Hi, the city police want a remote-controlled, four-wheeled patrol robot for streets that officers shouldn't walk into, mostly quarantine areas. The operator needs live video all round and up to the upper windows, seen from at least 700 mm off the ground. People in the street must be able to talk with him both ways and read a lit message on the robot. It also carries 10 kg of extra kit under cover, up to 190 × 200 × 120 mm. Anyone standing next to it must be able to stop it by hand.

It has to keep up with a walking officer at 1.4 m/s, climb a 10° ramp with the kit aboard and turn round in a 4.5 m lane without reversing. It drives straight through 900 mm gates and over 90 mm bumps, and it will get steered into kerbs. Their van takes 1.2 m of length and 1.1 m of height with the aerial up, and the van's ramp takes 110 kg, kit not included. Depot chargers are 24 V. Plan on an hour's patrol between charges at 300 W average. It works in heavy rain and in air up to 45 °C.

We'd make about 20 a year, and I'd like parts and labour to stay under €6,000 each. A small sheet-metal and welding shop will build it. There's no money for moulds or press tools, and their deburring drum only takes small pieces. The police have one mechanic, so batteries and brakes must be easy to get at.

---

**Turning in a lane**

I plan on 90 kg empty and 100 kg with the kit, so about 25 kg on each wheel. Three loads matter. A 3 g bump puts 25 × 9.81 × 3 = 740 N on one wheel. The 10° ramp asks for 170 N plus some 30 N of rolling drag. And a kerb can twist a steered wheel.

The first choice is how it turns. Skid steering has no linkage and is the cheapest to weld. But turning on the spot drags four tyres sideways: 4 × 0.8 × 245 N × 0.315 m = 247 N m. With the wheels about 0.34 m off the centreline, each side must then deliver about 60 N m. That is the peak of an affordable wheelchair gearmotor, not its rating. So the front wheels steer and the rear wheels drive.

The wheelbase is 630 mm. At full lock the inner wheel stands at 29.3° and the outer at 20.7°, which puts the turning centre 1.4 m from the middle of the rear axle. The outer front tyre then sweeps a circle of about 3.9 m. The two angles differ because each track rod has its own pin on the pitman arm, 30° off its middle. With a shared pin the wheels would scrub more in tight turns.

**Drive, bumps and kerbs**

The wheels are bought 13 × 5.00-6 pneumatics, 330 mm across. They put the axles at 165 mm, which leaves room for a flat floor above the 90 mm bumps.

The ramp needs 200 N × 0.165 m / 2 = 16.5 N m at each rear wheel. A 24 V, 350 W wheelchair gearmotor gives 25 N m rated and 60 peak. At 3,000 rpm and 32:1 it turns at 94 rpm, or 1.6 m/s. Its 4 N m spring brake acts ahead of the gears, so the ramp's 14 N m per wheel asks only 0.44 N m of it.

Putting the wheel straight on the gearbox shaft would save an axle and a chain, but every bump would go into the gearbox's bearings. Instead each rear wheel has its own C45 axle in two self-aligning flange bearings, 110 mm apart, and a 1:1 roller chain from the motor. The wheel's middle is 145 mm outboard of the outer bearing, so a bump gives 740 N × 145 mm = 107 N m, or 136 MPa in the 20 mm journal. Its sharp shoulder, at 125 MPa before the notch factor, needs a radius and a fatigue sum before release. The bearings bolt to 5 mm laser-cut plates through clearance holes. The inserts swivel, so their seats need no machining after welding. Jack screws in a brace tension the chains.

In front, each knuckle turns on a 16 mm kingpin in a folded yoke. Where the yoke's web leaves the axle beam, a bump gives 740 N × 35 mm + 710 N × 23 mm = 42 N m on a 42 × 6 mm section, about 170 MPa. S235 would leave little margin there, so the yokes are S355; the weld's fatigue is still to be worked out.

Turning both front tyres at a standstill takes roughly 10 N m, assuming a contact patch of 35 mm radius. The steering gearmotor gives 20 N m rated, and its worm holds the angle without a brake. A kerb could still strip that worm, whose peak is 40 N m, so the pitman arm is clamped in a friction limiter set to 35 N m. Through the track rods, that is about 480 N on one tyre with the wheels straight, and up to 760 N on the outer one at lock. The angle sensor reads the arm itself and stays true after a slip.

**A frame with screwed panels**

A moulded shell would be lighter, but 20 a year can't pay for a mould. A folded monocoque would save tube, but it needs large openings for the yokes, and the mechanic couldn't take a side off. I weld a frame of 25 × 25 × 2 mm square tube, with a 25 × 50 mm beam for the front wheels, which carries every wheel load, and screw powder-coated steel panels to it: 1.5 mm on the tub, 1.2 mm on the tower to keep its weight down. The panels are too big for the drum, so their edges are brushed by hand before folding. Small arms and washers are tumbled.

A bare mast would also lift the camera, but the message needs a face of its own. The tower's 45° front carries a 192 mm LED matrix behind acrylic, tilted up toward someone standing. On top sits a bought outdoor pan-tilt camera with its lens at 815 mm. The steel shuts radio out, so receiver and router share one whip aerial through a diplexer.

**Energy, kit and access**

Two 12 V, 26 Ah lead-acid batteries hold 624 Wh on paper. An hour at 300 W draws 12.5 A, at which I expect some 400 Wh. Lithium would be lighter, but the mass limit allows 16 kg of lead, and the cost aim favours it.

The batteries stand low, in a bay in the middle. Most of the electronics are on two aluminium shelves, one ahead of the bay and one behind it, which also take the modules' heat. The kit deck hangs between them over the batteries. With the front panel off, the deck out on its four screws, and clamp and terminals undone, each battery lifts by its strap and no shelf is disturbed. The price is that the kit comes out first. The rear hatch has four thumb screws and gives the hand releases of the brakes.

**Water and heat**

The tub's sides close on foam gaskets, and the tower's covers on foam strips. The track rods leave through rubber bellows. Air enters through a filter in the tail's lower slope and leaves through an 80 mm fan high on the right, under a hood that opens downward. At half its rated 64 m³/h the fan removes about 10 W/K and I allow 8 W/K for the skin, so 150 W of losses raise the inside by about 8 K. Each grille has 28 cm² of slots, so charging gas can leave with the fan at rest.

Signal leads pass the battery bay on the left and supply leads on the right, in clips. Each side of the tower has a stop button, and the two are wired in series. Either one cuts the contactor's coil and the brakes' supply, so the drives die and the brakes close, while video stays on.

**Building it**

The frame is welded in a jig, the yokes are reamed in line and the whole is coated. Loudspeaker, steering motor and rear drives go in before the panels. Nose, tail and sides follow, then rods and knuckles. The shelves are wired while every terminal is open from above. Batteries, deck, tower and wheels come last.

**Against the brief**

- Gate: met, 818 mm over the front tyres, driven straight. At full lock they spread to about 910 mm, so it must enter straight.
- Van: met. It is 960 mm long over the tyres, about 0.99 m at full lock, and 938 mm high.
- Bumps: met for clearance, about 103 mm under the lowest screw heads. Driving up them is to be tested, since only the rear wheels pull; a square edge of 90 mm is too steep for the idle front wheels. Do the police count square edges among their bumps? If so, the front wheels need motors too, which the model still lacks and which cost mass and money. Even then the rear wheels need about all the grip of dry ground to follow, so that climb must be tested in the wet.
- Lane: met by geometry, 3.9 m.
- Speed and ramp: met by calculation, 1.6 m/s and 16.5 of 25 N m. The rear tyres need a grip of 200 / 490 = 0.41, which wet asphalt gives.
- Ramp load: 90 kg estimated against 110; to be weighed.
- Kit: met. The deck, 199 × 237 mm inside, takes the full box, and 10 kg at 3 g puts 74 N on each of its four M5 screws.
- One hour at 300 W: met by calculation; to be tested on aged batteries, to set when they're replaced, as 80 % capacity leaves only 320 Wh.
- Depot chargers: met for 24 V, as the batteries charge in series. The sealed three-pole socket on the tail carries 7 A, and the depot's plugs must be changed to fit it. Do the chargers stay within 7 A? If not, they must change too.
- Kerbs: the limiter's setting is to be tested. A head-on blow on yoke and stub axle isn't shown, and needs a sum first.
- Video: met for height and upper windows. The camera pans 350° and tilts 80° up, with the whip aerial in its view to the rear left. So "all round" is missed there, until an aerial that ends below the lens replaces it. Its IP66 rating is a purchase requirement that I haven't matched to a supplier.
- Talk and message: to be tested. The loudspeaker fires through the floor and the microphone sits at 261 mm, both low for a standing person. If speech isn't clear, they must move up.
- Rain and 45 °C: to be tested. The thin panels bow between screws, so the gaskets' squeeze is small in places; leaks there call for closer screws. The inside reaches 53 °C before the sun's heat, which must be added, and batteries and modules must be rated for the total.
- Hand stop: met by geometry. A single button on the tail, 280 mm up, would make a person stoop and reach the robot's rear. It would also stand 15 mm behind the rear tyres, where reversing into a wall could press it. So there is one on each side of the tower, between the display and the fan. They are 670 mm up, about where a standing adult's hand hangs, and some 250 mm in from the front tyres' outer faces.
- Access: met for batteries and brakes, as above.
- €6,000: not costed; it needs quotes and the shop's hours. Wheelchair drives, lead-acid batteries and flat sheet without tooling serve it.

One more weak spot: at lock the inner tyre comes within about 15 mm of the tub, without a guard. Hands must stay clear while it steers. At each front wheel a fixed guard on the tub must keep hands out of that gap from above, ahead and behind; its shape has to be worked out around the tyre's full swing. It may add some length, but no width beyond the straight tyres, because of the gates, and its front must end above kerb height, or it would strike a kerb before the tyre does. The model that follows doesn't have these guards, and it can't be released without them.

design.py (build123d, millimetres) builds the pieces and their assembly, and ends with product, the parts list, where each made piece names the folder of its shop programs. Its other words: bodies: what moves as one, the first standing still; joins: how the copies of a body hold; joints: a tree, each at 0 in the pose drawn; loops: pins that close a linkage; couples: gears, screws, belts and cables; rolls: how it runs on the floor; cables: drawn only; order: each copy with the way it comes from, and how far; show: about six seconds of the product at work; along: threaded on before the wire is fixed; bends: pressed aside as the other moves; carries: the load of its use; yearly: how many are made in a year; spec: the ratings, loads, sizes and flows of such a product; drives: what moves each axis; tools: tool points with their payload; tolerances: datums, sizes and fits that matter, by piece. Part 1 of 5:

FILE: design.py
"""Police patrol robot: two driven rear wheels, two steered front wheels, a sheet-metal tower with a pan-tilt camera.

x points to the rear, y to the robot's right, z up; the origin lies on the floor midway between the axles.
"""
import math

from build123d import *


SIDES = (-1, 1)  # left, right
UP = (Align.CENTER, Align.CENTER, Align.MIN)
DOWN = (Align.CENTER, Align.CENTER, Align.MAX)
FLIP = Rot(180, 0, 0)


def sin(degrees):
    return math.sin(math.radians(degrees))


def cos(degrees):
    return math.cos(math.radians(degrees))


def tan(degrees):
    return math.tan(math.radians(degrees))


# ---- Wheels
WHEELBASE = 630
FRONT_X, REAR_X = -WHEELBASE / 2, WHEELBASE / 2
TYRE_R, TYRE_HALF = 165, 54
AXLE_Z = TYRE_R
CARCASS_R, TYRE_WALL, SHOULDER_R = 154, 7, 134
LUGS = 15  # on each side of the tread
LUG_CENTRE, LUG_SWEEP_R, LUG_START, LUG_ARC = (-96, 160), 170, -70, 36  # each lug follows an arc
BEAD_R, FLANGE_R, RIM_HALF = 76, 86, 49  # 6 inch rim
REAR_WHEEL_Y = 325
REAR_HUB_D, REAR_HUB_IN, REAR_HUB_OUT = 36, 50, 10  # from the wheel's middle
FRONT_HUB_D, FRONT_HUB_IN, FRONT_HUB_OUT = 50, 35, 30
BEARING_BORE, BEARING_OD, BEARING_W, BEARING_LAND = 20, 42, 12, 27  # 6004-2RS
BEARING_FLOAT = 0.2  # the outer bearing stands off its shoulder, so that the hub bolt can't preload the pair
HUB_WASHER_D, HUB_WASHER_T, HUB_WASHER_BOSS, HUB_WASHER_HOLE = 50, 4, 1.5, 10.5

# ---- Fastenings
CLEAR = {3: 3.4, 4: 4.5, 5: 5.5, 6: 6.6, 8: 9, 10: 11}  # ISO 273 medium
PITCH = {3: 0.5, 4: 0.7, 5: 0.8, 6: 1, 8: 1.25, 10: 1.5, 12: 1.75, 16: 1.5}
FLATS = {3: 5.5, 4: 7, 5: 8, 6: 10, 8: 13, 10: 16, 12: 18, 16: 24}
WASHER = {4: (4.3, 9, 0.8), 6: (6.4, 12, 1.6), 8: (8.4, 16, 1.6), 16: (17, 30, 3)}  # bore, outside, thickness
CLINCH = {4: (5.4, 7.9, 2), 5: (6.4, 8.7, 2)}  # hole, body, height
WELD_NUT_W, WELD_NUT_H = 10, 5  # DIN 928 M6
WIDE_HOLE = 6.6  # for M5, across the scatter of folds and welds
RIVET_HOLE, RIVET_HEAD = 7, 1  # M5 rivet nut
CLINCH_STUD_D, CLINCH_STUD_L = 4, 12  # pressed into a hole of its own size
KEYWAY = {14: (5, 3, 9.3), 17: (5, 3, 10.8), 20: (6, 3.5, 12.8)}  # DIN 6885: width, depth in the shaft, the hub's floor from the axis

# ---- Frame of square tube
TUBE, TUBE_WALL, TUBE_R, VENT_D = 25, 2, 3, 4
TUB_X = 27  # the tub's middle
FRAME_L, FRAME_HALF, FRAME_Z0, FRAME_Z1 = 748, 210, 108, 383
RAIL_Y = FRAME_HALF - TUBE / 2
LOWER_Z, UPPER_Z = FRAME_Z0 + TUBE / 2, FRAME_Z1 - TUBE / 2
POST_L, CROSS_L = FRAME_Z1 - FRAME_Z0 - 2 * TUBE, 2 * (FRAME_HALF - TUBE)
END_X = (TUB_X - (FRAME_L - TUBE) / 2, TUB_X + (FRAME_L - TUBE) / 2)
POST_X = (END_X[0], -8, END_X[1])
POST_SCREW = 12  # from the post's end
RAIL_SCREW_X = (-138, 172)
LOW_RAIL_SCREW = 233  # from the tub's middle, behind the wheels
CORNER_LUG_Z, CORNER_LUG_REACH, CORNER_LUG_R, CORNER_LUG_T = 152, 14, 12, 2  # on the corner posts, for the lower corners of the tub's sides
BATTERY_X, BEARER_HALF, BAY_HALF = -35, 80, 115
CROSS_X = (END_X[0], BATTERY_X - BAY_HALF, BATTERY_X + BAY_HALF, END_X[1])  # the upper cross tubes
CROSS_SCREW_Y = 150
SHELF_LUG_X, SHELF_LUG_L = (-294, 136), 45  # stubs on the upper rails
PLATE_T = 5
FLOOR_T, FLOOR_LAP, FLOOR_HALF, DRAIN_D = 1.5, 4, 202, 8
DRAINS = [(x, s * 160) for x in (-300, BATTERY_X, 350) for s in SIDES] + [(350, 0)]  # at least one in each bay
FLOOR_L = FRAME_L - 2 * TUBE + 2 * FLOOR_LAP

# ---- Tub
TUB_T = 1.5
EDGE_BREAK = 0.3  # brushed onto the cut edges of the floor and of every outer panel, on both faces
TUB_HALF_L, TUB_DECK_HALF = 429, 377
TUB_Z0, TUB_Z1 = FRAME_Z0 - RIVET_HEAD - TUB_T, FRAME_Z1 + RIVET_HEAD + TUB_T
NOSE_Z0, NOSE_Z1 = 190, 303
TUB_Y = FRAME_HALF + RIVET_HEAD + TUB_T  # outer face
END_HALF, END_LIP = FRAME_HALF, 23
# Each side has a foam gasket all round, on the rails and on the edges of nose and tail. It is drawn free; the rivet nuts' heads stop it at two thirds
TUB_GASKET_T, TUB_GASKET_W, TUB_GASKET_HOLE, TUB_EAVE = 1.5, 12, 11, 2
UPSTAND_Z = 387.5  # beyond the shell's sills the tub's sides rise behind its drip edge, against the tyres' splash
MIC_Z, MIC_HOLE = 261, 20.3
SWITCH_Y, SWITCH_HOLE = 170, 20.2
SOCKET_Y, SOCKET_HOLE, SOCKET_PINS = 80, 16.3, 3.8  # GX16
TAIL_FITTING_Z = 322
ISOLATOR_Y, ISOLATOR_Z, ISOLATOR_THREAD, ISOLATOR_DEEP, ISOLATOR_STUDS = -112, 158, 24, 31.5, 12
DISCONNECT_Y, DISCONNECT_Z, DISCONNECT_BOX, DISCONNECT_STUDS, DISCONNECT_WAYS = 144, 245, (56, 44, 20), 72, 12  # the low-voltage disconnect, inside the tail

# ---- Shell
SHELL_T, SHELL_LIP, SHELL_SCREW_IN = 1.2, 24, 13
SHELL_Z0, SHELL_Z1, SHELL_HALF0, SHELL_HALF1 = 389, 763, 215, 90
LEAN = math.degrees(math.atan2(SHELL_HALF0 - SHELL_HALF1, SHELL_Z1 - SHELL_Z0))
CHIN, NECK, BROW, NAPE, KINK, HEEL = (-365, SHELL_Z0), (-15, 737), (-15, SHELL_Z1), (191, SHELL_Z1), (229, 608), (406, SHELL_Z0)  # the outline from the side
SHELL_EAVE, HATCH_OVERHANG, CAP_LIP, SEAM = 1, 24, 42, 0.5
HATCH_TUCK, CAP_DRIP = 12, 3.5  # the hatch runs on under the cap's lower edge, which sheds the rain onto it
FRONT_SCREW_Z, LIP_SCREW_Z, CAP_SCREW_Z, HATCH_SCREW_Z = 574, 717, 627, (443, 593)
CHIN_SCREW_Z = 412  # these hold the chin down on its gasket
HATCH_PIN_Z, HATCH_PIN_D, HATCH_PIN_L, HATCH_LIFT = 465, 5, 6, 2.5  # the hatch hangs on two pins, and is lifted off them by that angle
# The sides' flanges run the whole length of each cover, with a foam strip between. The cap's lip and the rivet nuts' heads are the stops that leave the strip its gap.
# The neck's short edges and the reliefs at the cap's corners are filled with seam sealer from inside
SEAMS = {"front": (CHIN, NECK, 16, 4), "roof": (BROW, NAPE, 4, 6), "back": (NAPE, KINK, 6, 10), "hatch": (KINK, HEEL, 1, 16)}  # the cover's corners, and the relief at each
STRIP_GAP, STRIP_W, STRIP_T, STRIP_INSET, FLANGE_MITRE = SHELL_T, 6, 1.8, 5, 7  # the strips are drawn free, and squeezed by a third
TRAY_NOTCH, TRAY_NOTCH_LEFT = (355, 436), 8  # from the chin: here the front flange is cut back for the display's tray
GASKET_W, GASKET_T, GASKET_Y, GASKET_SQUEEZE = 10, 5, 202, 0.3  # drawn free; the sills squeeze them by 30 %
SILL_X, SILL_Z, SILL_W = (-300, 354), FRAME_Z1 + (1 - GASKET_SQUEEZE) * GASKET_T, 18
CHIN_SILL_HALF, CHIN_SILL_W, NOSE_GASKET_X, NOSE_GASKET_W = 211, 25, -344, 8
FOOT_X, FOOT_SCREW_Z, FOOT_W, FOOT_T, FOOT_BASE_Y = (-316, 366), 414, 18, 5, 186
SHELF_SCREW_X, SHELF_SCREW_Z = (-3, 181), 728
STOP_X, STOP_Z, STOP_HOLE = 0, 660, 22.3  # a stop button on each side, between the display and the fan's hood
PANE_L, PANE_W, PANE_T, PANE_Z, PANE_SCREWS, PANE_HOLE = 228, 214, 3, 605, (210, 194), 5.5
WINDOW, TAPE_T = 184, 1
DISPLAY, DISPLAY_T, DISPLAY_SCREWS, DISPLAY_THREAD_L, DISPLAY_GAP = 192, 14, 160, 12, 1
DISPLAY_TRAY_HALF, DISPLAY_TRAY_L, DISPLAY_TRAY_WINDOW = 105, 232, (110, 120)
ANTENNA_Y, ANTENNA_Z, ANTENNA_TOP, ANTENNA_HOLE, ANTENNA_NUT_T = -57, 752, 938, 6.7, 1.6
DIPLEXER_AT, DIPLEXER_SCREWS, DIPLEXER_PORTS, DIPLEXER_H = (150, 25), 50, 12, 20

# ---- Ventilation: in through a filter in the tail's lower slope, out through a fan and a rain hood high on the shell's right side
# Each grille has 28 cm2. With the fan at rest the batteries' charging gas still rises out by itself: EN 62485-2 asks 3.5 cm2 for them.
AIR_D, AIR_ROWS, AIR_SLOT, AIR_PITCH = 76, 8, 6, 9
FAN_X, FAN_Z = 100, 660
FAN_W, FAN_T, FAN_SCREWS, FAN_HOLE, FAN_FLANGE, FAN_BORE, FAN_HUB, FAN_STRUT, FAN_BLADES = 80, 25, 71.5, 4.3, 4, 76.4, 35, 3, 7  # the standard 80 mm fan
HOOD_W, HOOD_DEEP, HOOD_UP, HOOD_DOWN, HOOD_FOLD = 92, 30, 48, 72, 60  # up and down from the fan's middle; its roof falls outward
FILTER_W, FILTER_H, FILTER_FACE, FAN_GUARD_T = 84, 8, 2, 2

# ---- Camera
CAMERA_X, CAMERA_Z, CAMERA_D, CAMERA_HOLE = 88, 742, 78, 90
CAMERA_SEAM, CAMERA_TILT_Z, CAMERA_H, CAMERA_WALL = 43, 73, 108, 2  # above its foot
EYE_R, EYE_HALF, EYE_SLOT, LENS_D = 31, 26, 30, 14
CAMERA_PAN = 10
CAMERA_SCREW_Y, CAMERA_PLUG_X, CAMERA_PLUG_HOLE = 28, -24, 16
CAMERA_SHELF_L, CAMERA_SHELF_T, CAMERA_SHELF_LIP, ANTENNA_NOTCH = 200, 2, 30, (70, 24)
CAMERA_SEAL_D, CAMERA_SEAL_BORE = 114, 76  # stretched round the camera's base
STEPPER_D, STEPPER_L, STEPPER_OFFSET, STEPPER_SHAFT = 28, 19, 8, 5  # 28BYJ-48
PAN_STEPPER_Z, TILT_STEPPER_Y = 31, 18
CAMERA_WINDOW_LAP = 2  # a smoked window closes the eye's slot, flush with the skin; its rim is bonded into a rebate all round
# The base's collar rises inside the head's skirt, and a greased lip seal closes the gap between them
PAN_GAP, PAN_COLLAR_R, PAN_COLLAR_TOP = 0.5, 35, 51
PAN_BEARING_BORE, PAN_BEARING_H, PAN_PLAY = 61, 6, 0.1
PAN_SEAL_Z, PAN_SEAL_H, PAN_SEAL_T, PAN_SEAL_GROOVE = 48, 2, 0.8, 0.5
PAN_LIP_T, PAN_LIP_DROP, PAN_LIP_PRESS = 0.6, 2.5, 0.3  # the lip is drawn free
CAMERA_VENT_D, CAMERA_VENT_T, CAMERA_VENT_Z = 5, 1.5, 10  # it breathes into the shell, below the camera's seal

# ---- Steering
STEER, LOCK = -26.5, 27.5
KINGPIN_Y, STUB_REACH = 275, 80
KINGPIN_D, KINGPIN_THREAD, KINGPIN_HEAD, KINGPIN_HEAD_H, KINGPIN_TAIL = 16, 12, 22, 7, 23
KNUCKLE_D, KNUCKLE_NECK, KNUCKLE_L, STUB_SEAT = 40, 32, 70, 13
BUSH_OD, BUSH_L, BUSH_FLANGE, BUSH_FLANGE_T, BUSH_GRIP = 22, 16, 28, 3, 0.045  # ISO 2795, s7 in H7
YOKE_W, YOKE_T, YOKE_BEND, YOKE_BACK, YOKE_PLAY = 42, 6, 10, 38, 1
YOKE_HALF = KNUCKLE_L / 2 + BUSH_FLANGE_T + YOKE_PLAY / 2 + YOKE_T
YOKE_Z = AXLE_Z - YOKE_PLAY / 2  # its upper ear rests on the upper bush
BEAM_H = 50
BEAM_X, BEAM_Z, BEAM_L = END_X[0] + TUBE, FRAME_Z0 + TUBE + BEAM_H / 2, 2 * (KINGPIN_Y - YOKE_BACK)
STUB_D, STUB_THREAD_L = 25, 22
ARM_L, ARM_RING, ARM_TIP, ARM_PIN, ARM_Z = 75, 21, 10, 8.2, 188
# Ackermann steering: each track rod has its own pin on the pitman arm, PITMAN_SPREAD off the middle, so the inner wheel turns further.
# Inner / outer wheel: 10 / 8.9, 20 / 15.9 and, at lock, 29.3 / 20.7 degrees; rolling without scrub asks for 8.7, 15.4 and 20.6 on the outer one.
PITMAN_X, PITMAN_SPREAD, PITMAN_RING, PITMAN_SHAFT, PITMAN_KEY_Z = -285, 30, 30, 14, 4
# The pitman arm is clamped in a friction torque limiter, which slips at SLIP N m before a blow on a wheel can reach the worm's peak of 40
SLIP, LIMITER_D, LIMITER_SEAT, LIMITER_THREAD, LIMITER_FLANGE, LIMITER_Z = 35, 58, 40, 36, 5, (-19, 25)  # z from the arm's underside
LINING_T, LIMITER_SPRING_H, LIMITER_NUT_H, LIMITER_SCREW_Z = 3, 6, 8, -13.5
MAGNET_R, MAGNET_H, SENSOR_BOX, SENSOR_SCREWS = 55, 8, (22, 104, 16), 90  # the angle is read on the arm itself, so it stays true after a slip
BRACKET_Z0, BRACKET_Z1, BRACKET_X1, BRACKET_HALF, BRACKET_SLOT = 140, 245, -215, 55, 30
STEER_BOLTS, STEER_BOX, STEER_CAN = (48, 80), (76, 100, 42), (10, 30, 28, 100)  # the motor's can: x, z, radius, length
ROD_D, ROD_L, ROD_THREAD_L = 16, 192, 20
ROD_END_H, ROD_END_BALL, ROD_END_W = 36, 15.88, 12
ROD_SPAN = math.hypot(KINGPIN_Y - ARM_L * sin(PITMAN_SPREAD), PITMAN_X + ARM_L * cos(PITMAN_SPREAD) - FRONT_X - ARM_L)
ROD_ENGAGED = ROD_END_H - (ROD_SPAN - ROD_L) / 2
ROD_LIFT = WASHER[8][2] + ROD_END_W / 2
ROD_Z = ARM_Z + PLATE_T + ROD_LIFT  # the rods lie over the knuckles' arms and under the pitman arm
PITMAN_Z = ROD_Z + ROD_LIFT
YOKE_WINDOW = (48, 94)
COLLAR_X1, COLLAR_Z1 = FRONT_X + YOKE_WINDOW[0] / 2 + TUB_GASKET_W, AXLE_Z + YOKE_WINDOW[1] / 2 + TUB_GASKET_W
# Each track rod leaves the tub in a bellows, which works between 50 and 110 long; left and right are one article
BOOT_X, BOOT_HOLE, BOOT_LIP, BOOT_WALL, BOOT_GRIP = -240, 50, 3, 1.5, 0.5
BOOT_FOLDS, BOOT_CREST, BOOT_DEPTH, BOOT_CUFF, BOOT_CUFF_AT = 6, (24.5, 19), 7.5, 10, 126  # the first and last crest's radius; the cuff's place from the rod's outer ball

# ---- Rear drives
AXLE_D, AXLE_COLLAR, AXLE_THREAD, AXLE_THREAD_L, AXLE_HOLE = 20, 25, 16, 27, 30
UNIT_L, UNIT_W, UNIT_BOLTS, UNIT_FLANGE, UNIT_H, UNIT_MID = 113, 60, 90, 12, 25.5, 15  # UCFL204
UNIT_SEAT, UNIT_RING_D, UNIT_RING_Z0, UNIT_RING_L, UNIT_GRUB_Z = 47, 28.2, 2.3, 31, 28.5
UNIT_HOLE, UNIT_BOLT_L = 12, 30  # M10 screws in clearance holes, at 40 N m; the inserts swivel into line on the axle
INNER_Y, OUTER_Y = 85, 195  # the plates' inboard faces
SHOULDER_Y = OUTER_Y - UNIT_RING_Z0
AXLE_IN = SHOULDER_Y - (INNER_Y - UNIT_RING_Z0 - UNIT_RING_L - 2)
AXLE_SEAT0, AXLE_SEAT1 = REAR_WHEEL_Y - REAR_HUB_IN - SHOULDER_Y, REAR_WHEEL_Y + REAR_HUB_OUT - 1 - SHOULDER_Y
BEARING_PLATE_X0, BEARING_PLATE_Z1, BEARING_PLATE_CORNER = 250, 200, 15
PLATE_X0, PLATE_X1 = BATTERY_X + BEARER_HALF + TUBE / 2, END_X[1] - TUBE / 2
CHAIN_PITCH, CHAIN_LINKS, CHAIN_ROLLER, CHAIN_RISE, CHAIN_Y = 12.7, 44, 8.51, 12, 110  # 08B-1
TEETH, TOOTH_W, SPROCKET_OD, SPROCKET_HUB, SPROCKET_L = 19, 7.2, 82.4, 45, 28
PITCH_R = CHAIN_PITCH / 2 / sin(180 / TEETH)
CENTRES = (CHAIN_LINKS - TEETH) / 2 * CHAIN_PITCH
MOTOR_X, MOTOR_Z = REAR_X - CENTRES * cos(CHAIN_RISE), AXLE_Z + CENTRES * sin(CHAIN_RISE)
MOTOR_SHAFT, MOTOR_SHAFT_L, MOTOR_NOSE, MOTOR_TAKE_UP, MOTOR_SLOT, MOTOR_PLATE_HALF = 17, 50, 32, 8, 19, 72
MOTOR_PCD, MOTOR_CLOCK = 115, 24  # a socket on any of the four bolts clears the chain
MOTOR_BOLTS = [(MOTOR_PCD / 2 * cos(90 * k - MOTOR_CLOCK), MOTOR_PCD / 2 * sin(90 * k - MOTOR_CLOCK)) for k in range(4)]  # rear, top, front, bottom
WORM_X, WORM_Y, WORM_R, CAN_D, CAN_Z0, CAN_Z1, BRAKE_H = 42, -41, 26, 80, 72, 192, 46  # from the output, at the mounting face
SPROCKET_KEY_L, WHEEL_KEY_L, PITMAN_KEY_L = 25, 50, 32
SPROCKET_KEY_Y, WHEEL_KEY_Y = CHAIN_Y + (SPROCKET_L - TOOTH_W) / 2, REAR_WHEEL_Y - 20
GUARD_LIFT, GUARD_TAB, GUARD_W, GUARD_SKIRT, GUARD_L, GUARD_PORT = 76, 22, 48, 50, 210, 24
GUARD_SCREWS = 60  # between the two, along the chain
BRACE_X, BRACE_Z, BRACE_T, BRACE_H, JACK_L = 245, 215, 16, 25, 40  # its two jack screws push the gearmotors forward to tension the chains

# ---- Batteries and electrics
BATTERY_L, BATTERY_W, BATTERY_H, BATTERY_GAP, POLE_X, POLE_Y = 175, 166, 125, 10, 70, 63
POST_PAD, POST_THREAD_L, POST_SCREW_H, POST_SCREW_L = 3, 12, 4, 12  # M6 inserts
POST_WASHER_BORE, POST_WASHER_D, POST_WASHER_T, POST_WASHER_SPLIT = 6.1, 9.9, 1.6, 0.3  # spring washer DIN 7980 M6, which fits inside the terminal's boot
FUSE_BAR, FUSE_STUD = 2, (-24, 0, 22)  # the main fuse is screwed to the plus post by its bar; its own stud, from there
TRAY_T, TRAY_LIP, TRAY_CORNER = 2, 20, 8
TRAY_Z = FRAME_Z0 + TUBE
BATTERY_Z, BATTERY_Y = TRAY_Z + TRAY_T, (BATTERY_W + BATTERY_GAP) / 2
CLAMP_X, CLAMP_L, CLAMP_W, CLAMP_LIP, CLAMP_BOLTS, PAD_T = -45, 120, 70, 15, 80, 3
# One shelf lies ahead of the battery bay and one behind it, so that the batteries lift straight out
SHELF_T, SHELF_LIP, SHELF_EDGE, CONTROL_SHELF_HALF, POWER_SHELF_HALF = 2, 15, 14, 168, 178
CONTROL_SHELF_X, POWER_SHELF_X = (SHELF_LUG_X[0], CROSS_X[1]), (CROSS_X[2], SHELF_LUG_X[1])  # their rows of screws
SHELF_Z = FRAME_Z1 + RIVET_HEAD + SHELF_T  # top face
# The deck for added equipment hangs in the bay between the shelves' tall lips. It is narrow enough to lift out through the open front, as the batteries do
BAY_LIP, DECK_T, DECK_L, DECK_W, DECK_Z, DECK_CORNER = 28, 1.5, 2 * (BAY_HALF - SHELF_EDGE), 240, 368, 5
DECK_SCREW_Y, DECK_SCREW_Z = 105, 402
DECK_HOLES, DECK_PITCH, STRAP_SLOT = 4, 50, (28, 5)  # rows of holes for M5 screws, and slots for two 25 mm straps
EAR_T = 3
# each unit: its place (x, y) and its screw holes from there
ON_POWER_SHELF = {
    "Bypass diode": ((108, -153), [(0, -15), (0, 15)]),
    "Contactor": ((112, -90), [(0, -34), (0, 34)]),
    "Branch fuses": ((112, -11), [(0, -31), (0, 31)]),
    "Motor driver": ((112, 85), [(-14, -50), (14, -50), (-14, 50), (14, 50)]),
}
ON_CONTROL_SHELF = {
    "Converter 12 V": ((-252, -120), [(0, -36), (0, 36)]),
    "Converter 5 V": ((-194, -120), [(0, -36), (0, 36)]),
    "Amplifier": ((-168, -32), [(0, -36), (0, 36)]),
    "Steering driver": ((-281, 60), [(0, -40), (0, 40)]),
    "Receiver": ((-243, 60), [(0, -30), (0, 30)]),
    "Router": ((-184, 60), [(0, -37), (0, 37)]),
    "Fuse block": ((-220, 136), [(-48, 0), (48, 0)]),
}
UNITS = ON_POWER_SHELF | ON_CONTROL_SHELF
BOARD_AT, BOARD_L, BOARD_W, BOARD_T, BOARD_HOLES, BOARD_HOLE, BOARD_LIFT = (-248, -32), 110, 80, 1.6, (100, 70), 3.2, 10
# the control board's plugs, from its middle
BOARD_PLUGS = {
    "supply": (-36, -33), "stop": (-22, -33), "contactor": (-8, -33), "left motor": (10, -33), "right motor": (32, -33),
    "receiver": (-31.5, 33), "steering sensor": (-14, 33), "steering driver": (8, 33), "motor driver": (30, 33), "bus": (46, -6), "inhibit": (46, 14),
}
SPEAKER_AT, SPEAKER_W, SPEAKER_BOLTS, SPEAKER_RING_W, SPEAKER_RING_T = (-215, -110), 102, 81.5, 114, 5
GRILLE_PITCH, GRILLE_HOLE = 12, 7
CLIP_SPAN, CLIP_ROOM, CLIP_WALL = 40, 9, 1.5
LOOM_Z, LOOM_PITCH, LOOM_X = 328, 6.5, (-176, 166)  # five leads on the left and six on the right pass the battery bay, outboard of the batteries


# ======== Features that many pieces share

def spot(point, normal, x=None):
    """A place at point, with its z along normal."""
    return Location(Plane(point, x_dir=x, z_dir=normal))


def grid(pitch_x, pitch_y):
    return [(i * pitch_x / 2, j * pitch_y / 2) for i in SIDES for j in SIDES]


def holes(d, places, reach):
    """Round holes along each place's z, reach to either side of it."""
    with Locations(*places):
        Cylinder(d / 2, 2 * reach, mode=Mode.SUBTRACT)


def turned(profile):
    """Adds a body of revolution about z, from corners (radius, z)."""
    with BuildSketch(Plane.XZ) as section:
        with BuildLine():
            Polyline(*profile, close=True)
        make_face()
    revolve(section.sketch, Axis.Z)


def hexagon(flats, z, height, mode=Mode.ADD):
    with BuildSketch(Plane.XY.offset(z)) as section:
        RegularPolygon(flats / 2, 6, major_radius=False)
    extrude(section.sketch, height, mode=mode)


def flat(plane, outline, t, rounded=(), radius=2):
    """Adds a flat of sheet on plane; the corners in rounded get a radius."""
    with BuildSketch(plane) as sheet:
        with BuildLine():
            Polyline(*outline, close=True)
        make_face()
        if rounded:
            fillet([sheet.vertices().sort_by_distance((*corner, 0))[0] for corner in rounded], radius)
    extrude(sheet.sketch, t, dir=plane.z_dir)


def bend(plane, half, t, angle, radius):
    """Adds a bend of that inside radius at the edge of a flat. plane: x leaves the flat, z goes through the metal, and a positive angle folds toward z. Gives the plane of the next flat."""
    centre = radius + t if angle > 0 else -radius
    with BuildSketch(Plane(plane.origin, x_dir=plane.y_dir, z_dir=plane.x_dir)) as section:
        Rectangle(2 * half, t, align=(Align.CENTER, Align.MIN))
    revolve(section.sketch, Axis(plane.from_local_coords((0, 0, centre)), plane.y_dir * (-1 if angle > 0 else 1)), abs(angle))
    return Plane(plane.location * Pos(0, 0, centre) * Rot(0, -angle, 0) * Pos(0, 0, -centre))


def flange(plane, half, t, angle, length, mitre=0, notch=None, root=0):
    """Adds a bend and a straight lip, length long from the outside corner. notch: from and to along the bend, and what is left of the lip there;
    root: how far it reaches back into a flat whose edges are broken. Gives the lip's plane."""
    if root:
        flat(plane, [(-root, -half), (0, -half), (0, half), (-root, half)], t)
    lip, run = bend(plane, half, t, angle, t), length - 2 * t * tan(abs(angle) / 2)
    cut = [(run, notch[0]), (notch[2], notch[0]), (notch[2], notch[1]), (run, notch[1])] if notch else []
    free = [(run, mitre - half), *cut, (run, half - mitre)]
    flat(lip, [(0, -half), *free, (0, half)], t, free)
    return lip


def folded(corners, t, origin=(0, 0), end_radius=2, radius=None, edge_break=0):
    """Adds a sheet folded about y, to an inside radius of t if none is given. corners: (x, z, half width) of its face; the metal lies to the right of the way along them."""
    radius, folds = radius or t, []
    points = [Vector(x - origin[0], 0, z - origin[1]) for x, z, _ in corners]
    ways = [(b - a).normalized() for a, b in zip(points, points[1:])]
    angles = [0, *(math.degrees(math.atan2(a.cross(b).Y, a.dot(b))) for a, b in zip(ways, ways[1:])), 0]
    setbacks = [(radius + t if angle > 0 else radius) * tan(abs(angle) / 2) for angle in angles]
    for k, way in enumerate(ways):
        plane = Plane(points[k] + way * setbacks[k], x_dir=way, z_dir=Vector(0, 1, 0).cross(way))
        run, a, b = (points[k + 1] - points[k]).length - setbacks[k] - setbacks[k + 1], corners[k][2], corners[k + 1][2]
        outline = [(0, -a), (run, -b), (run, b), (0, a)]
        free = [outline[0], outline[3]] * (k == 0) + outline[1:3] * (k == len(ways) - 1)
        flat(plane, outline, t, free, end_radius)
        if angles[k + 1]:
            folds.append((Plane(plane.location * Pos(run, 0, 0)), b, t, angles[k + 1], radius))
    if edge_break:  # along the flats' sides, and on round the two free ends
        chamfer(edges().filter_by(Axis.Y, reverse=True).filter_by(lambda edge: edge.length > 4 * t), edge_break)
    for fold in folds:
        bend(*fold)


def break_edges(sheet, t, size):
    """Breaks the long cut edges of a sheet on both faces; the break runs on round their corner radii. A size of 0 gives the blank as it leaves the laser."""
    if size:
        normals = {}
        for face in sheet.faces():
            for edge in face.edges().filter_by(lambda edge: edge.length > 4 * t):
                normals.setdefault(edge, []).append(face.normal_at(edge @ 0.5))
        chamfer([edge for edge, (a, b) in normals.items() if abs(a.dot(b)) < 0.01], size)


def air_grille(place, t):
    """Cuts slots within a circle, through a wall of that thickness."""
    with BuildSketch(Plane(place)) as slots:
        for row in range(AIR_ROWS):
            y = (row - (AIR_ROWS - 1) / 2) * AIR_PITCH
            with Locations((0, y)):
                SlotCenterToCenter(2 * int(math.sqrt(((AIR_D - AIR_SLOT) / 2) ** 2 - y ** 2)), AIR_SLOT)
    extrude(slots.sketch, 2 * t, both=True, mode=Mode.SUBTRACT)


def slope(a, b):
    """Way along, and outward normal, of the panel from corner a to corner b (x, z)."""
    way = Vector(b[0] - a[0], 0, b[1] - a[1]).normalized()
    return way, way.cross(Vector(0, 1, 0))


def on_slope(a, b, z, y=0):
    """The place at height z on the outer face of that panel."""
    way, out = slope(a, b)
    return spot(Vector(a[0], y, a[1]) + way * ((z - a[1]) / way.Z), out, way)


def own(origin, places):
    """Places in the robot, seen from a panel whose own origin is the corner (x, z)."""
    return [Pos(-origin[0], 0, -origin[1]) * place for place in places]


def upright(x, y, z):
    """Stands a flat piece up: its x to the rear, its y up, its metal from y toward the left."""
    return spot((x, y, z), (0, -1, 0), (1, 0, 0))


def shell_half(z):
    """Half the shell's width at height z."""
    return SHELL_HALF0 - (z - SHELL_Z0) * tan(LEAN)


def on_side(side, x, z):
    """The place on the outer face of the shell's side."""
    return spot((x, side * shell_half(z), z), (0, side * cos(LEAN), sin(LEAN)), (1, 0, 0))


def keyseat(shaft, length, z):
    """Cuts a closed DIN 6885 keyseat into the +x side of a shaft along z."""
    width, depth, _ = KEYWAY[shaft]
    with BuildSketch(Plane((shaft / 2 - depth, 0, z), x_dir=(0, 0, 1), z_dir=(1, 0, 0))) as seat:
        SlotOverall(length, width)
    extrude(seat.sketch, 2 * depth, mode=Mode.SUBTRACT)


def keyed_bore(shaft, reach):
    """Cuts a bore along z with its keyway toward +x."""
    width, _, top = KEYWAY[shaft]
    Cylinder(shaft / 2, 2 * reach, mode=Mode.SUBTRACT)
    Box(top, width, 2 * reach, align=(Align.MIN, Align.CENTER, Align.CENTER), mode=Mode.SUBTRACT)


def in_keyseat(shaft, z):
    return spot((shaft / 2 - KEYWAY[shaft][1], 0, z), (1, 0, 0), (0, 0, 1))


# ======== Places

def end_profile(way):
    """Outer corners (x, z) of the nose (way -1) or the tail (1), clockwise as seen from the left."""
    corners = [(TUB_DECK_HALF - END_LIP, TUB_Z0), (TUB_DECK_HALF, TUB_Z0), (TUB_HALF_L, NOSE_Z0), (TUB_HALF_L, NOSE_Z1), (TUB_DECK_HALF, TUB_Z1), (TUB_DECK_HALF - END_LIP, TUB_Z1)]
    return [(TUB_X + way * x, z) for x, z in corners][::-way]


NOSE, TAIL = end_profile(-1), end_profile(1)
NOSE_AT, TAIL_AT = NOSE[2], TAIL[3]
END_SCREWS = [[spot((x, s * CROSS_SCREW_Y, z), (0, 0, way)) for z, way in ((TUB_Z0, -1), (TUB_Z1, 1)) for s in SIDES] for x in END_X]
MIC = on_slope(NOSE[2], NOSE[3], MIC_Z)
STOPS = [on_side(s, STOP_X, STOP_Z) for s in SIDES]
SWITCH, SOCKET = (on_slope(TAIL[1], TAIL[2], TAIL_FITTING_Z, y) for y in (SWITCH_Y, SOCKET_Y))
ISOLATOR = on_slope(TAIL[3], TAIL[4], ISOLATOR_Z, ISOLATOR_Y)
DISCONNECT = on_slope(TAIL[2], TAIL[3], DISCONNECT_Z, DISCONNECT_Y) * Pos(0, 0, -TUB_T) * FLIP
DISCONNECT_STUD_PLACES = [DISCONNECT * Pos(k * DISCONNECT_STUDS / 2, 0, -TUB_T) for k in SIDES]
INLET = on_slope(TAIL[3], TAIL[4], (TUB_Z0 + NOSE_Z0) / 2)
FILTER_SCREWS = [INLET * Pos(x, y, EAR_T) for x, y in grid(FAN_SCREWS, FAN_SCREWS)]
HIGH_SCREW_Z, LOW_SCREW_Z = FRAME_Z1 - TUBE - POST_SCREW, FRAME_Z0 + TUBE + POST_SCREW
CORNER_LUG_X = [TUB_X + k * (FRAME_L / 2 + CORNER_LUG_REACH) for k in SIDES]
TUB_SCREW_XZ = [(POST_X[0], HIGH_SCREW_Z), (POST_X[1], LOW_SCREW_Z), (POST_X[2], HIGH_SCREW_Z), *((x, UPPER_Z) for x in RAIL_SCREW_X),
                *((TUB_X + k * LOW_RAIL_SCREW, LOWER_Z) for k in SIDES), *((x, CORNER_LUG_Z) for x in CORNER_LUG_X)]
TUB_SCREWS = [spot((x, s * TUB_Y, z), (0, s, 0)) for s in SIDES for x, z in TUB_SCREW_XZ]
SHELF_SCREWS = [Pos(x, s * CROSS_SCREW_Y, SHELF_Z) for x in CONTROL_SHELF_X + POWER_SHELF_X for s in SIDES]
DECK = Pos(BATTERY_X, 0, DECK_Z)
DECK_SCREWS = [spot((BATTERY_X + k * (DECK_L / 2 - DECK_T), s * DECK_SCREW_Y, DECK_SCREW_Z), (-k, 0, 0)) for k in SIDES for s in SIDES]
RIVET_NUTS = [place * Pos(0, 0, -t - RIVET_HEAD) for places, t in ((TUB_SCREWS + END_SCREWS[0] + END_SCREWS[1], TUB_T), (SHELF_SCREWS, SHELF_T)) for place in places]


def edge_screws(a, b, z):
    return [on_slope(a, b, z, s * (shell_half(z) - SHELL_SCREW_IN)) for s in SIDES]


FRONT_SCREWS, LIP_SCREWS = edge_screws(CHIN, NECK, CHIN_SCREW_Z) + edge_screws(CHIN, NECK, FRONT_SCREW_Z), edge_screws(CHIN, NECK, LIP_SCREW_Z)
CAP_SCREWS = edge_screws(NAPE, KINK, CAP_SCREW_Z)
HATCH_SCREWS, HATCH_PINS = [place for z in HATCH_SCREW_Z for place in edge_screws(KINK, HEEL, z)], edge_screws(KINK, HEEL, HATCH_PIN_Z)
FLANGE_SCREWS = FRONT_SCREWS + CAP_SCREWS + HATCH_SCREWS  # left, right, left, ...
FOOT_SCREWS = [on_side(s, x, FOOT_SCREW_Z) for s in SIDES for x in FOOT_X]
CAMERA_SHELF_SCREWS = [on_side(s, x, SHELF_SCREW_Z) for s in SIDES for x in SHELF_SCREW_X]
SHELL_SIDE = {s: spot((0, s * SHELL_HALF0, SHELL_Z0), (0, -s * cos(LEAN), -sin(LEAN)), (s, 0, 0)) for s in SIDES}
OUTLET = on_side(1, FAN_X, FAN_Z)
FAN = OUTLET * Pos(0, 0, -SHELL_T) * FLIP
FAN_STUDS = [FAN * Pos(x, y, -SHELL_T) for x, y in grid(FAN_SCREWS, FAN_SCREWS)]
PANE = on_slope(CHIN, NECK, PANE_Z)
DISPLAY_BACK = PANE * Pos(0, 0, -SHELL_T - DISPLAY_GAP - DISPLAY_T)
ANTENNA = on_slope(NAPE, KINK, ANTENNA_Z, ANTENNA_Y)
CAMERA = Pos(CAMERA_X, 0, CAMERA_Z)
CAMERA_HEAD = CAMERA * Rot(0, 0, CAMERA_PAN)
CAMERA_EYE = CAMERA_HEAD * Pos(0, 0, CAMERA_TILT_Z)
DIPLEXER = Pos(*DIPLEXER_AT, CAMERA_Z - CAMERA_SHELF_T) * FLIP
DIPLEXER_XY = [(DIPLEXER_AT[0], DIPLEXER_AT[1] + s * DIPLEXER_SCREWS / 2) for s in SIDES]
CAMERA_SHELF = Pos(sum(SHELF_SCREW_X) / 2, 0, CAMERA_Z) * Rot(0, 0, 90)
CAMERA_VENT = spot((CAMERA_D / 2 - CAMERA_WALL - 0.4, 0, CAMERA_VENT_Z), (1, 0, 0))  # in the base's wall
PAN_STEPPER, TILT_STEPPER = CAMERA * Pos(0, 0, PAN_STEPPER_Z), CAMERA_EYE * spot((0, TILT_STEPPER_Y, 0), (0, 1, 0), (1, 0, 0))

PITMAN = Pos(PITMAN_X, 0, PITMAN_Z) * Rot(0, 0, STEER)
PITMAN_PINS = {s: Rot(0, 0, s * PITMAN_SPREAD) * Pos(ARM_L, 0, 0) for s in SIDES}  # on the arm


def wheel_angle(side):
    """The angle to which its track rod turns a front wheel, with the pitman arm as drawn."""
    pin = (PITMAN * PITMAN_PINS[side]).position
    x, y = pin.X - FRONT_X, pin.Y - side * KINGPIN_Y
    reach = math.hypot(x, y)
    return math.degrees(math.atan2(y, x) + side * math.acos((ARM_L ** 2 + reach ** 2 - ROD_SPAN ** 2) / (2 * ARM_L * reach)))


KINGPIN = {s: Pos(FRONT_X, s * KINGPIN_Y, AXLE_Z) for s in SIDES}
KNUCKLE = {s: KINGPIN[s] * Rot(0, 0, wheel_angle(s) + 90 * s) for s in SIDES}  # its x points out along the stub
STUB = {s: KNUCKLE[s] * spot((STUB_REACH, 0, 0), (1, 0, 0), (0, 0, 1)) for s in SIDES}  # at the wheel's middle, z outward
ARMS = {s: Pos(FRONT_X, s * KINGPIN_Y, ARM_Z) * Rot(0, 0, wheel_angle(s)) for s in SIDES}
BALLS = [ball.position for s in SIDES for ball in (ARMS[s] * Pos(ARM_L, 0, ROD_Z - ARM_Z), PITMAN * PITMAN_PINS[s] * Pos(0, 0, -ROD_LIFT))]  # left outer, left inner, right outer, right inner
ROD_ENDS = [spot(BALLS[k], BALLS[k] - BALLS[k ^ 1], Vector(0, 0, 1).cross(BALLS[k] - BALLS[k ^ 1])) for k in range(4)]
BOOTS = {s: spot((BOOT_X, s * TUB_Y, ROD_Z), (0, -s, 0), (1, 0, 0)) for s in SIDES}
ROD_GRIP = PLATE_T + WASHER[8][2] + ROD_END_W
ROD_BOLTS = [Pos(ball) * Pos(0, 0, head) for ball, head in zip(BALLS, (ROD_END_W / 2, ROD_LIFT + PLATE_T) * 2)]
SENSOR = Pos(PITMAN_X + MAGNET_R, 0, BRACKET_Z1 - PLATE_T)
SENSOR_XY = [(MAGNET_R, s * SENSOR_SCREWS / 2) for s in SIDES]  # from the steering shaft
STEER_MOTOR = Pos(PITMAN_X, 0, BRACKET_Z1)


def keyed(x, y, z, angle):
    """A place on a cross shaft: z outward, and x, the key's side, turned from upright toward the rear."""
    return spot((x, y, z), (0, math.copysign(1, y), 0), (sin(angle), 0, cos(angle)))


def on_axle(y):
    return keyed(REAR_X, y, AXLE_Z, CHAIN_RISE + 180 / TEETH)


def on_motor(y):
    return keyed(MOTOR_X, y, MOTOR_Z, CHAIN_RISE)


BEARING_UNITS = [spot((REAR_X, s * y, AXLE_Z), (0, -s, 0), (s, 0, 0)) for s in SIDES for y in (INNER_Y, OUTER_Y)]
GRUBS = [Rot(0, 0, turn) * spot((AXLE_D / 2 + 5, 0, UNIT_GRUB_Z), (1, 0, 0)) for turn in (30, 150)]
CHAIN = {s: spot((MOTOR_X, s * CHAIN_Y, MOTOR_Z), (0, -1, 0), (cos(CHAIN_RISE), 0, -sin(CHAIN_RISE))) for s in SIDES}
MOTOR_BOLT_PLACES = [spot((MOTOR_X + x, s * (INNER_Y + PLATE_T), MOTOR_Z + z), (0, s, 0)) for s in SIDES for x, z in MOTOR_BOLTS]
JACK_SCREWS = [spot((MOTOR_X + WORM_X + WORM_R + JACK_L, s * (INNER_Y + WORM_Y), BRACE_Z), (1, 0, 0)) for s in SIDES]
CHAIN_UP = Vector(sin(CHAIN_RISE), 0, cos(CHAIN_RISE))
GUARD_AT = Vector((MOTOR_X + REAR_X) / 2, 0, (MOTOR_Z + AXLE_Z) / 2) + CHAIN_UP * GUARD_LIFT
GUARD = {s: spot(GUARD_AT + Vector(0, s * (INNER_Y + PLATE_T), 0), CHAIN_UP, (0, s, 0)) for s in SIDES}
GUARD_HOLES = [spot((SHELL_T, k * GUARD_SCREWS / 2, GUARD_TAB - 8), (1, 0, 0)) for k in SIDES]


def unit_screws(units, z):
    return [Pos(x + u, y + v, z) for (x, y), screws in units.values() for u, v in screws]


BOARD_POST_XY = [(BOARD_AT[0] + x, BOARD_AT[1] + y) for x, y in grid(*BOARD_HOLES)]
SPEAKER_XY = [(SPEAKER_AT[0] + x, SPEAKER_AT[1] + y) for x, y in grid(SPEAKER_BOLTS, SPEAKER_BOLTS)]
CLAMP_XY = [(CLAMP_X + k * CLAMP_BOLTS / 2, 0) for k in SIDES]
CLAMP_Z = BATTERY_Z + BATTERY_H + PAD_T
POSTS = [Pos(BATTERY_X + POLE_X, s * BATTERY_Y + k * POLE_Y, BATTERY_Z + BATTERY_H + POST_PAD) for s in SIDES for k in SIDES]  # plus, minus, plus, minus
TERMINAL_SEATS = [POSTS[0] * Pos(0, 0, FUSE_BAR), *POSTS[1:]]
TERMINAL_SCREWS = [seat * Pos(0, 0, POST_WASHER_T) for seat in TERMINAL_SEATS]
# cable clips, their x along the cables, and what each sticks to
TUBE_CLIPS = [(3, -1, -116), (3, -1, 130), (0, 1, 100), (0, 1, -70)]  # on the end cross tubes: which one, which face, y
FRAME_CLIPS = [*((spot((CROSS_X[k] + face * TUBE / 2, y, UPPER_Z), (face, 0, 0), (0, 0, -1)), f"Cross tube-{k + 3}") for k, face, y in TUBE_CLIPS),
               *((Pos(CROSS_X[2], post.position.Y, FRAME_Z1 - TUBE) * FLIP, "Cross tube-5") for post in (POSTS[0], POSTS[3])),
               *((spot((POST_X[1], s * CROSS_L / 2, LOOM_Z), (0, -s, 0), (1, 0, 0)), post) for s, post in zip(SIDES, ("Post-2", "Post-5")))]
SHELL_CLIPS = [(on_side(1, x, z) * Pos(0, 0, -SHELL_T) * FLIP * Rot(0, 0, turn), "Right shell side-1") for x, z, turn in ((-90, 505, 0), (175, 555, 90))]  # the leads rise behind the fan
CLIPS = [place for place, _ in FRAME_CLIPS + SHELL_CLIPS]


# ======== Frame: welded, then powder coated

def tube(length, nuts=(), height=TUBE, vented=False):
    """Square or oblong tube along x, with holes for rivet nuts in its top, or a vent there if the welds shut both its ends."""
    with BuildPart() as piece:
        with BuildSketch(Plane.YZ):
            RectangleRounded(TUBE, height, TUBE_R)
            RectangleRounded(TUBE - 2 * TUBE_WALL, height - 2 * TUBE_WALL, TUBE_R - TUBE_WALL, mode=Mode.SUBTRACT)
        extrude(amount=length / 2, both=True)
        if nuts:
            holes(RIVET_HOLE, [(x, 0, height / 2) for x in nuts], 2 * TUBE_WALL)
        if vented:
            holes(VENT_D, [(0, 0, height / 2)], 2 * TUBE_WALL)
    return piece.part


LOWER_RAIL_NUTS = [-LOW_RAIL_SCREW, LOW_RAIL_SCREW]
UPPER_RAIL_NUTS = [x - TUB_X for x in RAIL_SCREW_X]
POST_NUTS = [POST_L / 2 - POST_SCREW]
CROSS_NUTS = [-CROSS_SCREW_Y, CROSS_SCREW_Y]
SHELF_LUG_Y = (CROSS_L - SHELF_LUG_L) / 2
SHELF_LUG_NUTS = [CROSS_SCREW_Y - SHELF_LUG_Y]
JACK_TAPS = [spot((s * (INNER_Y + WORM_Y), BRACE_T / 2, 0), (0, 1, 0)) for s in SIDES]


def make_lower_rail():
    return tube(FRAME_L, LOWER_RAIL_NUTS)


def make_upper_rail():
    return tube(FRAME_L, UPPER_RAIL_NUTS)


def make_post():
    return tube(POST_L, POST_NUTS)


def make_cross_tube():
    return tube(CROSS_L, CROSS_NUTS)


def make_battery_bearer():
    return tube(CROSS_L, vented=True)


def make_shelf_lug():
    return tube(SHELF_LUG_L, SHELF_LUG_NUTS)


def make_corner_lug():
    """Its straight edge meets the post's rounded corner, flush with the frame's side."""
    root = CORNER_LUG_REACH + TUBE_R - math.sqrt(TUBE_R ** 2 - (TUBE_R - CORNER_LUG_T) ** 2)
    with BuildPart() as lug:
        with BuildSketch():
            Circle(CORNER_LUG_R)
            Rectangle(root, 2 * CORNER_LUG_R, align=(Align.MAX, Align.CENTER))
            Circle(RIVET_HOLE / 2, mode=Mode.SUBTRACT)
        extrude(amount=-CORNER_LUG_T)
    return lug.part


def make_brace():
    with BuildPart() as brace:
        Box(2 * INNER_Y, BRACE_T, BRACE_H)
        holes(8, JACK_TAPS, BRACE_T)  # M8
    return brace.part


def make_axle_beam():
    return tube(BEAM_L, height=BEAM_H, vented=True)

def make_floor(edge_break=EDGE_BREAK):
    with BuildPart() as floor:
        with BuildSketch():
            RectangleRounded(FLOOR_L, 2 * FLOOR_HALF, 3)
            with Locations((SPEAKER_AT[0] - TUB_X, SPEAKER_AT[1])):  # the loudspeaker's grille
                for ring in (1, 2, 3):
                    with PolarLocations(ring * GRILLE_PITCH, 6 * ring):
                        Circle(GRILLE_HOLE / 2, mode=Mode.SUBTRACT)
                with Locations(*grid(SPEAKER_BOLTS, SPEAKER_BOLTS)):
                    Circle(CLEAR[4] / 2, mode=Mode.SUBTRACT)
            with Locations(*[(x - TUB_X, y) for x, y in DRAINS]):
                Circle(DRAIN_D / 2, mode=Mode.SUBTRACT)
        extrude(amount=FLOOR_T)
        break_edges(floor, FLOOR_T, edge_break)
    return floor.part


def axle_holes():
    """In a plate's sketch about the rear axle: the holes for the axle and for the bearing unit's screws."""
    Circle(AXLE_HOLE / 2, mode=Mode.SUBTRACT)
    with GridLocations(UNIT_BOLTS, 0, 2, 1):
        Circle(CLEAR[10] / 2, mode=Mode.SUBTRACT)


def make_bearing_plate():
    x0, x1, z0, z1 = BEARING_PLATE_X0 - REAR_X, PLATE_X1 - REAR_X, FRAME_Z0 + TUBE - AXLE_Z, BEARING_PLATE_Z1 - AXLE_Z
    with BuildPart() as plate:
        with BuildSketch():
            Polygon((x0, z0), (x1, z0), (x1, z1), (x0 + BEARING_PLATE_CORNER, z1), (x0, z1 - BEARING_PLATE_CORNER), align=None)
            axle_holes()
        extrude(amount=PLATE_T)
    return plate.part


MOTOR_PLATE_TAPS = [((GUARD[1] * hole).position.X - REAR_X, (GUARD[1] * hole).position.Z - AXLE_Z) for hole in GUARD_HOLES]


def make_motor_plate():
    x0, x1, z0 = PLATE_X0 - REAR_X, PLATE_X1 - REAR_X, FRAME_Z0 - AXLE_Z
    mx, mz, edge = MOTOR_X - REAR_X, MOTOR_Z - AXLE_Z, 10
    (fx, fz), (rx, rz) = sorted(MOTOR_PLATE_TAPS)
    with BuildPart() as plate:
        with BuildSketch():
            Polygon((x0, z0), (x1, z0), (x1, UNIT_W / 2), (rx + edge, rz + edge), (fx - edge, fz + edge), (mx + MOTOR_SLOT / 2, mz + MOTOR_PLATE_HALF), (mx - MOTOR_SLOT / 2, mz + MOTOR_PLATE_HALF / 2 + edge),
                    (mx - MOTOR_PLATE_HALF, mz + MOTOR_PLATE_HALF / 2 + edge), (x0, z0 + TUBE + edge), align=None)
            axle_holes()
            with Locations((mx, mz)):
                Rectangle(MOTOR_SLOT, MOTOR_PLATE_HALF, align=(Align.CENTER, Align.MIN), mode=Mode.SUBTRACT)  # the gearmotor's shaft comes down here
                SlotCenterToCenter(MOTOR_TAKE_UP, MOTOR_NOSE + 0.4, mode=Mode.SUBTRACT)  # its nose slides here
                with Locations(*MOTOR_BOLTS):
                    SlotCenterToCenter(MOTOR_TAKE_UP, CLEAR[8], mode=Mode.SUBTRACT)
            with Locations(*MOTOR_PLATE_TAPS):  # M5
                Circle(2.5, mode=Mode.SUBTRACT)
        extrude(amount=PLATE_T)
    return plate.part


def make_beam_collar():
    """Flush with post and rail, it closes the frame behind the window by which the tub's side passes over the yoke. It is welded all round, and the side's gasket seats on it."""
    x0, z0 = BEAM_X - TUBE / 2, BEAM_Z - BEAM_H / 2
    with BuildPart() as collar:
        with BuildSketch() as sheet:
            with Locations((x0 - FRONT_X, z0 - AXLE_Z)):
                Rectangle(COLLAR_X1 - x0, COLLAR_Z1 - z0, align=Align.MIN)
                RectangleRounded(2 * TUBE, 2 * BEAM_H, TUBE_R, mode=Mode.SUBTRACT)
            fillet(sheet.vertices().sort_by_distance((COLLAR_X1 - FRONT_X, COLLAR_Z1 - AXLE_Z, 0))[0], TUBE_R)
        extrude(amount=TUB_T)
    return collar.part


def make_yoke():
    with BuildPart() as yoke:
        folded([(x, z, YOKE_W / 2) for x, z in ((YOKE_W / 2 - 1, -YOKE_HALF), (-YOKE_BACK, -YOKE_HALF), (-YOKE_BACK, YOKE_HALF), (YOKE_W / 2 - 1, YOKE_HALF))], YOKE_T, end_radius=18, radius=YOKE_BEND)
        holes(KINGPIN_D, [(0, 0, YOKE_HALF)], 2 * YOKE_T)
        holes(KINGPIN_THREAD, [(0, 0, -YOKE_HALF)], 2 * YOKE_T)
        chamfer(yoke.edges().filter_by(lambda edge: edge.is_closed).sort_by(Axis.Z)[-1], 0.5)
    return yoke.part


def make_steering_bracket():
    front = BEAM_X - TUBE / 2 - PLATE_T
    with BuildPart() as bracket:
        folded([(front, BRACKET_Z0, BRACKET_HALF), (front, BRACKET_Z1, BRACKET_HALF), (BRACKET_X1, BRACKET_Z1, BRACKET_HALF)], PLATE_T, (PITMAN_X, BRACKET_Z1), 5)
        with BuildSketch():
            with Locations(((BRACKET_X1 - PITMAN_X) / 2, 0)):  # the gearmotor slides in with its arm on
                SlotCenterToCenter(BRACKET_X1 - PITMAN_X, BRACKET_SLOT)
            with Locations(*grid(*STEER_BOLTS)):
                Circle(CLEAR[6] / 2)
            with Locations(*SENSOR_XY):
                Circle(CLEAR[4] / 2)
        extrude(amount=-PLATE_T, mode=Mode.SUBTRACT)
    return bracket.part


FOOT_Y = shell_half(FRAME_Z1) - SHELL_T / cos(LEAN)  # where the shell's inside would meet the top of the frame
FOOT_TAP = spot((-(FOOT_SCREW_Z - FRAME_Z1) * tan(LEAN) + SHELL_T * (1 / cos(LEAN) - cos(LEAN)), 0, FOOT_SCREW_Z - FRAME_Z1 - SHELL_T * sin(LEAN)), (cos(LEAN), 0, sin(LEAN)))


def make_shell_foot():
    rise = FOOT_SCREW_Z - FRAME_Z1 + 9
    with BuildPart() as foot:
        folded([(-rise * tan(LEAN), rise, FOOT_W / 2), (0, 0, FOOT_W / 2), (FOOT_BASE_Y - FOOT_Y, 0, FOOT_W / 2)], FOOT_T, end_radius=8)
        holes(5, [FOOT_TAP], FOOT_T + 1)  # M5
    return foot.part


# ======== Tub

def tub_outline(top_z):
    """The corners of the tub's side up to that height, from the tub's middle at the axles' level. Its ends stand just past nose and tail."""
    top = TUB_DECK_HALF + (TUB_HALF_L - TUB_DECK_HALF) * (TUB_Z1 - top_z) / (TUB_Z1 - NOSE_Z1)
    end = [(x + TUB_EAVE, z - AXLE_Z) for x, z in ((TUB_DECK_HALF, TUB_Z0), (TUB_HALF_L, NOSE_Z0), (TUB_HALF_L, NOSE_Z1), (top, top_z))]
    return [*end, *((-x, z) for x, z in end[::-1])]


TUB_HOLES = [(x - TUB_X, z - AXLE_Z) for x, z in TUB_SCREW_XZ]


def make_tub_side(edge_break=EDGE_BREAK):
    with BuildPart() as side:
        with BuildSketch() as sheet:
            Polygon(*tub_outline(UPSTAND_Z), align=None)
            fillet(sheet.vertices(), 2 * TUB_T)
            with Locations((sum(SILL_X) / 2 - TUB_X, FRAME_Z1 - AXLE_Z)):  # for the shell's sill and its gasket
                RectangleRounded(SILL_X[1] - SILL_X[0] + 4, 2 * (UPSTAND_Z - FRAME_Z1), TUB_T, align=(Align.CENTER, Align.MIN), mode=Mode.SUBTRACT)
            with Locations(*TUB_HOLES):
                Circle(WIDE_HOLE / 2, mode=Mode.SUBTRACT)
            with Locations((REAR_X - TUB_X, 0)):
                Circle(AXLE_COLLAR / 2 + 2, mode=Mode.SUBTRACT)
            with Locations((FRONT_X - TUB_X, 0)):
                RectangleRounded(*YOKE_WINDOW, 3, mode=Mode.SUBTRACT)
            with Locations((BOOT_X - TUB_X, ROD_Z - AXLE_Z)):
                Circle(BOOT_HOLE / 2, mode=Mode.SUBTRACT)
        extrude(amount=TUB_T)
        break_edges(side, TUB_T, edge_break)
    return side.part


def make_tub_gasket():
    with BuildPart() as gasket:
        with BuildSketch() as foam:
            Polygon(*tub_outline(FRAME_Z1), align=None)
            fillet(foam.vertices(), 2 * TUB_T)
            with BuildSketch(mode=Mode.SUBTRACT):  # it is a band, but whole round the yoke's window
                Polygon(*tub_outline(FRAME_Z1), align=None)
                offset(amount=-TUB_GASKET_W)
                with Locations((COLLAR_X1 - TUB_X, COLLAR_Z1 - AXLE_Z)):
                    Rectangle(TUB_HALF_L, COLLAR_Z1, align=Align.MAX, mode=Mode.SUBTRACT)
            with Locations((FRONT_X - TUB_X, 0)):
                RectangleRounded(*YOKE_WINDOW, 3, mode=Mode.SUBTRACT)
            with Locations(*TUB_HOLES):
                Circle(TUB_GASKET_HOLE / 2, mode=Mode.SUBTRACT)
        extrude(amount=TUB_GASKET_T)
    return gasket.part


def make_nose(edge_break=EDGE_BREAK):
    with BuildPart() as nose:
        folded([(x, z, END_HALF) for x, z in NOSE], TUB_T, NOSE_AT)
        break_edges(nose, TUB_T, edge_break)
        holes(WIDE_HOLE, own(NOSE_AT, END_SCREWS[0]), 2 * TUB_T)
        holes(MIC_HOLE, own(NOSE_AT, [MIC]), 2 * TUB_T)
    return nose.part


def make_tail(edge_break=EDGE_BREAK):
    with BuildPart() as tail:
        folded([(x, z, END_HALF) for x, z in TAIL], TUB_T, TAIL_AT)
        break_edges(tail, TUB_T, edge_break)
        holes(WIDE_HOLE, own(TAIL_AT, END_SCREWS[1]), 2 * TUB_T)
        for d, place in ((SWITCH_HOLE, SWITCH), (SOCKET_HOLE, SOCKET), (ISOLATOR_THREAD + 0.4, ISOLATOR)):
            holes(d, own(TAIL_AT, [place]), 2 * TUB_T)
        holes(CLINCH_STUD_D, own(TAIL_AT, DISCONNECT_STUD_PLACES), 2 * TUB_T)
        holes(CLINCH[4][0], own(TAIL_AT, FILTER_SCREWS), EAR_T + 2 * TUB_T)
        air_grille(*own(TAIL_AT, [INLET]), TUB_T)
    return tail.part


# ======== Shell

def side_edge(a, b, under=SHELL_T, flanged=True):
    """The edge of the shell's side under the panel a-b, in the side's own plane: outward direction, distance from the origin, and the flange's angle."""
    out = slope(a, b)[1]
    angle = math.degrees(math.acos(out.Z * sin(LEAN)))
    way = Vector(out.X, out.Z * cos(LEAN))
    gap = 2 * SHELL_T * tan(angle / 2) if flanged else SEAM
    return way.normalized(), (out.X * a[0] + out.Z * (a[1] - SHELL_Z0) - under) / way.length - gap, angle


def crossing(first, second):
    (m, p, _), (n, q, _) = first, second
    return (p * n.Y - q * m.Y) / m.cross(n).Z, (q * m.X - p * n.X) / m.cross(n).Z


def station(a, b, along):
    """The line across the shell's side that lies along from a toward b."""
    way = slope(a, b)[0]
    return Vector(way.X, way.Z * cos(LEAN)), along + way.X * a[0] + way.Z * (a[1] - SHELL_Z0), 0
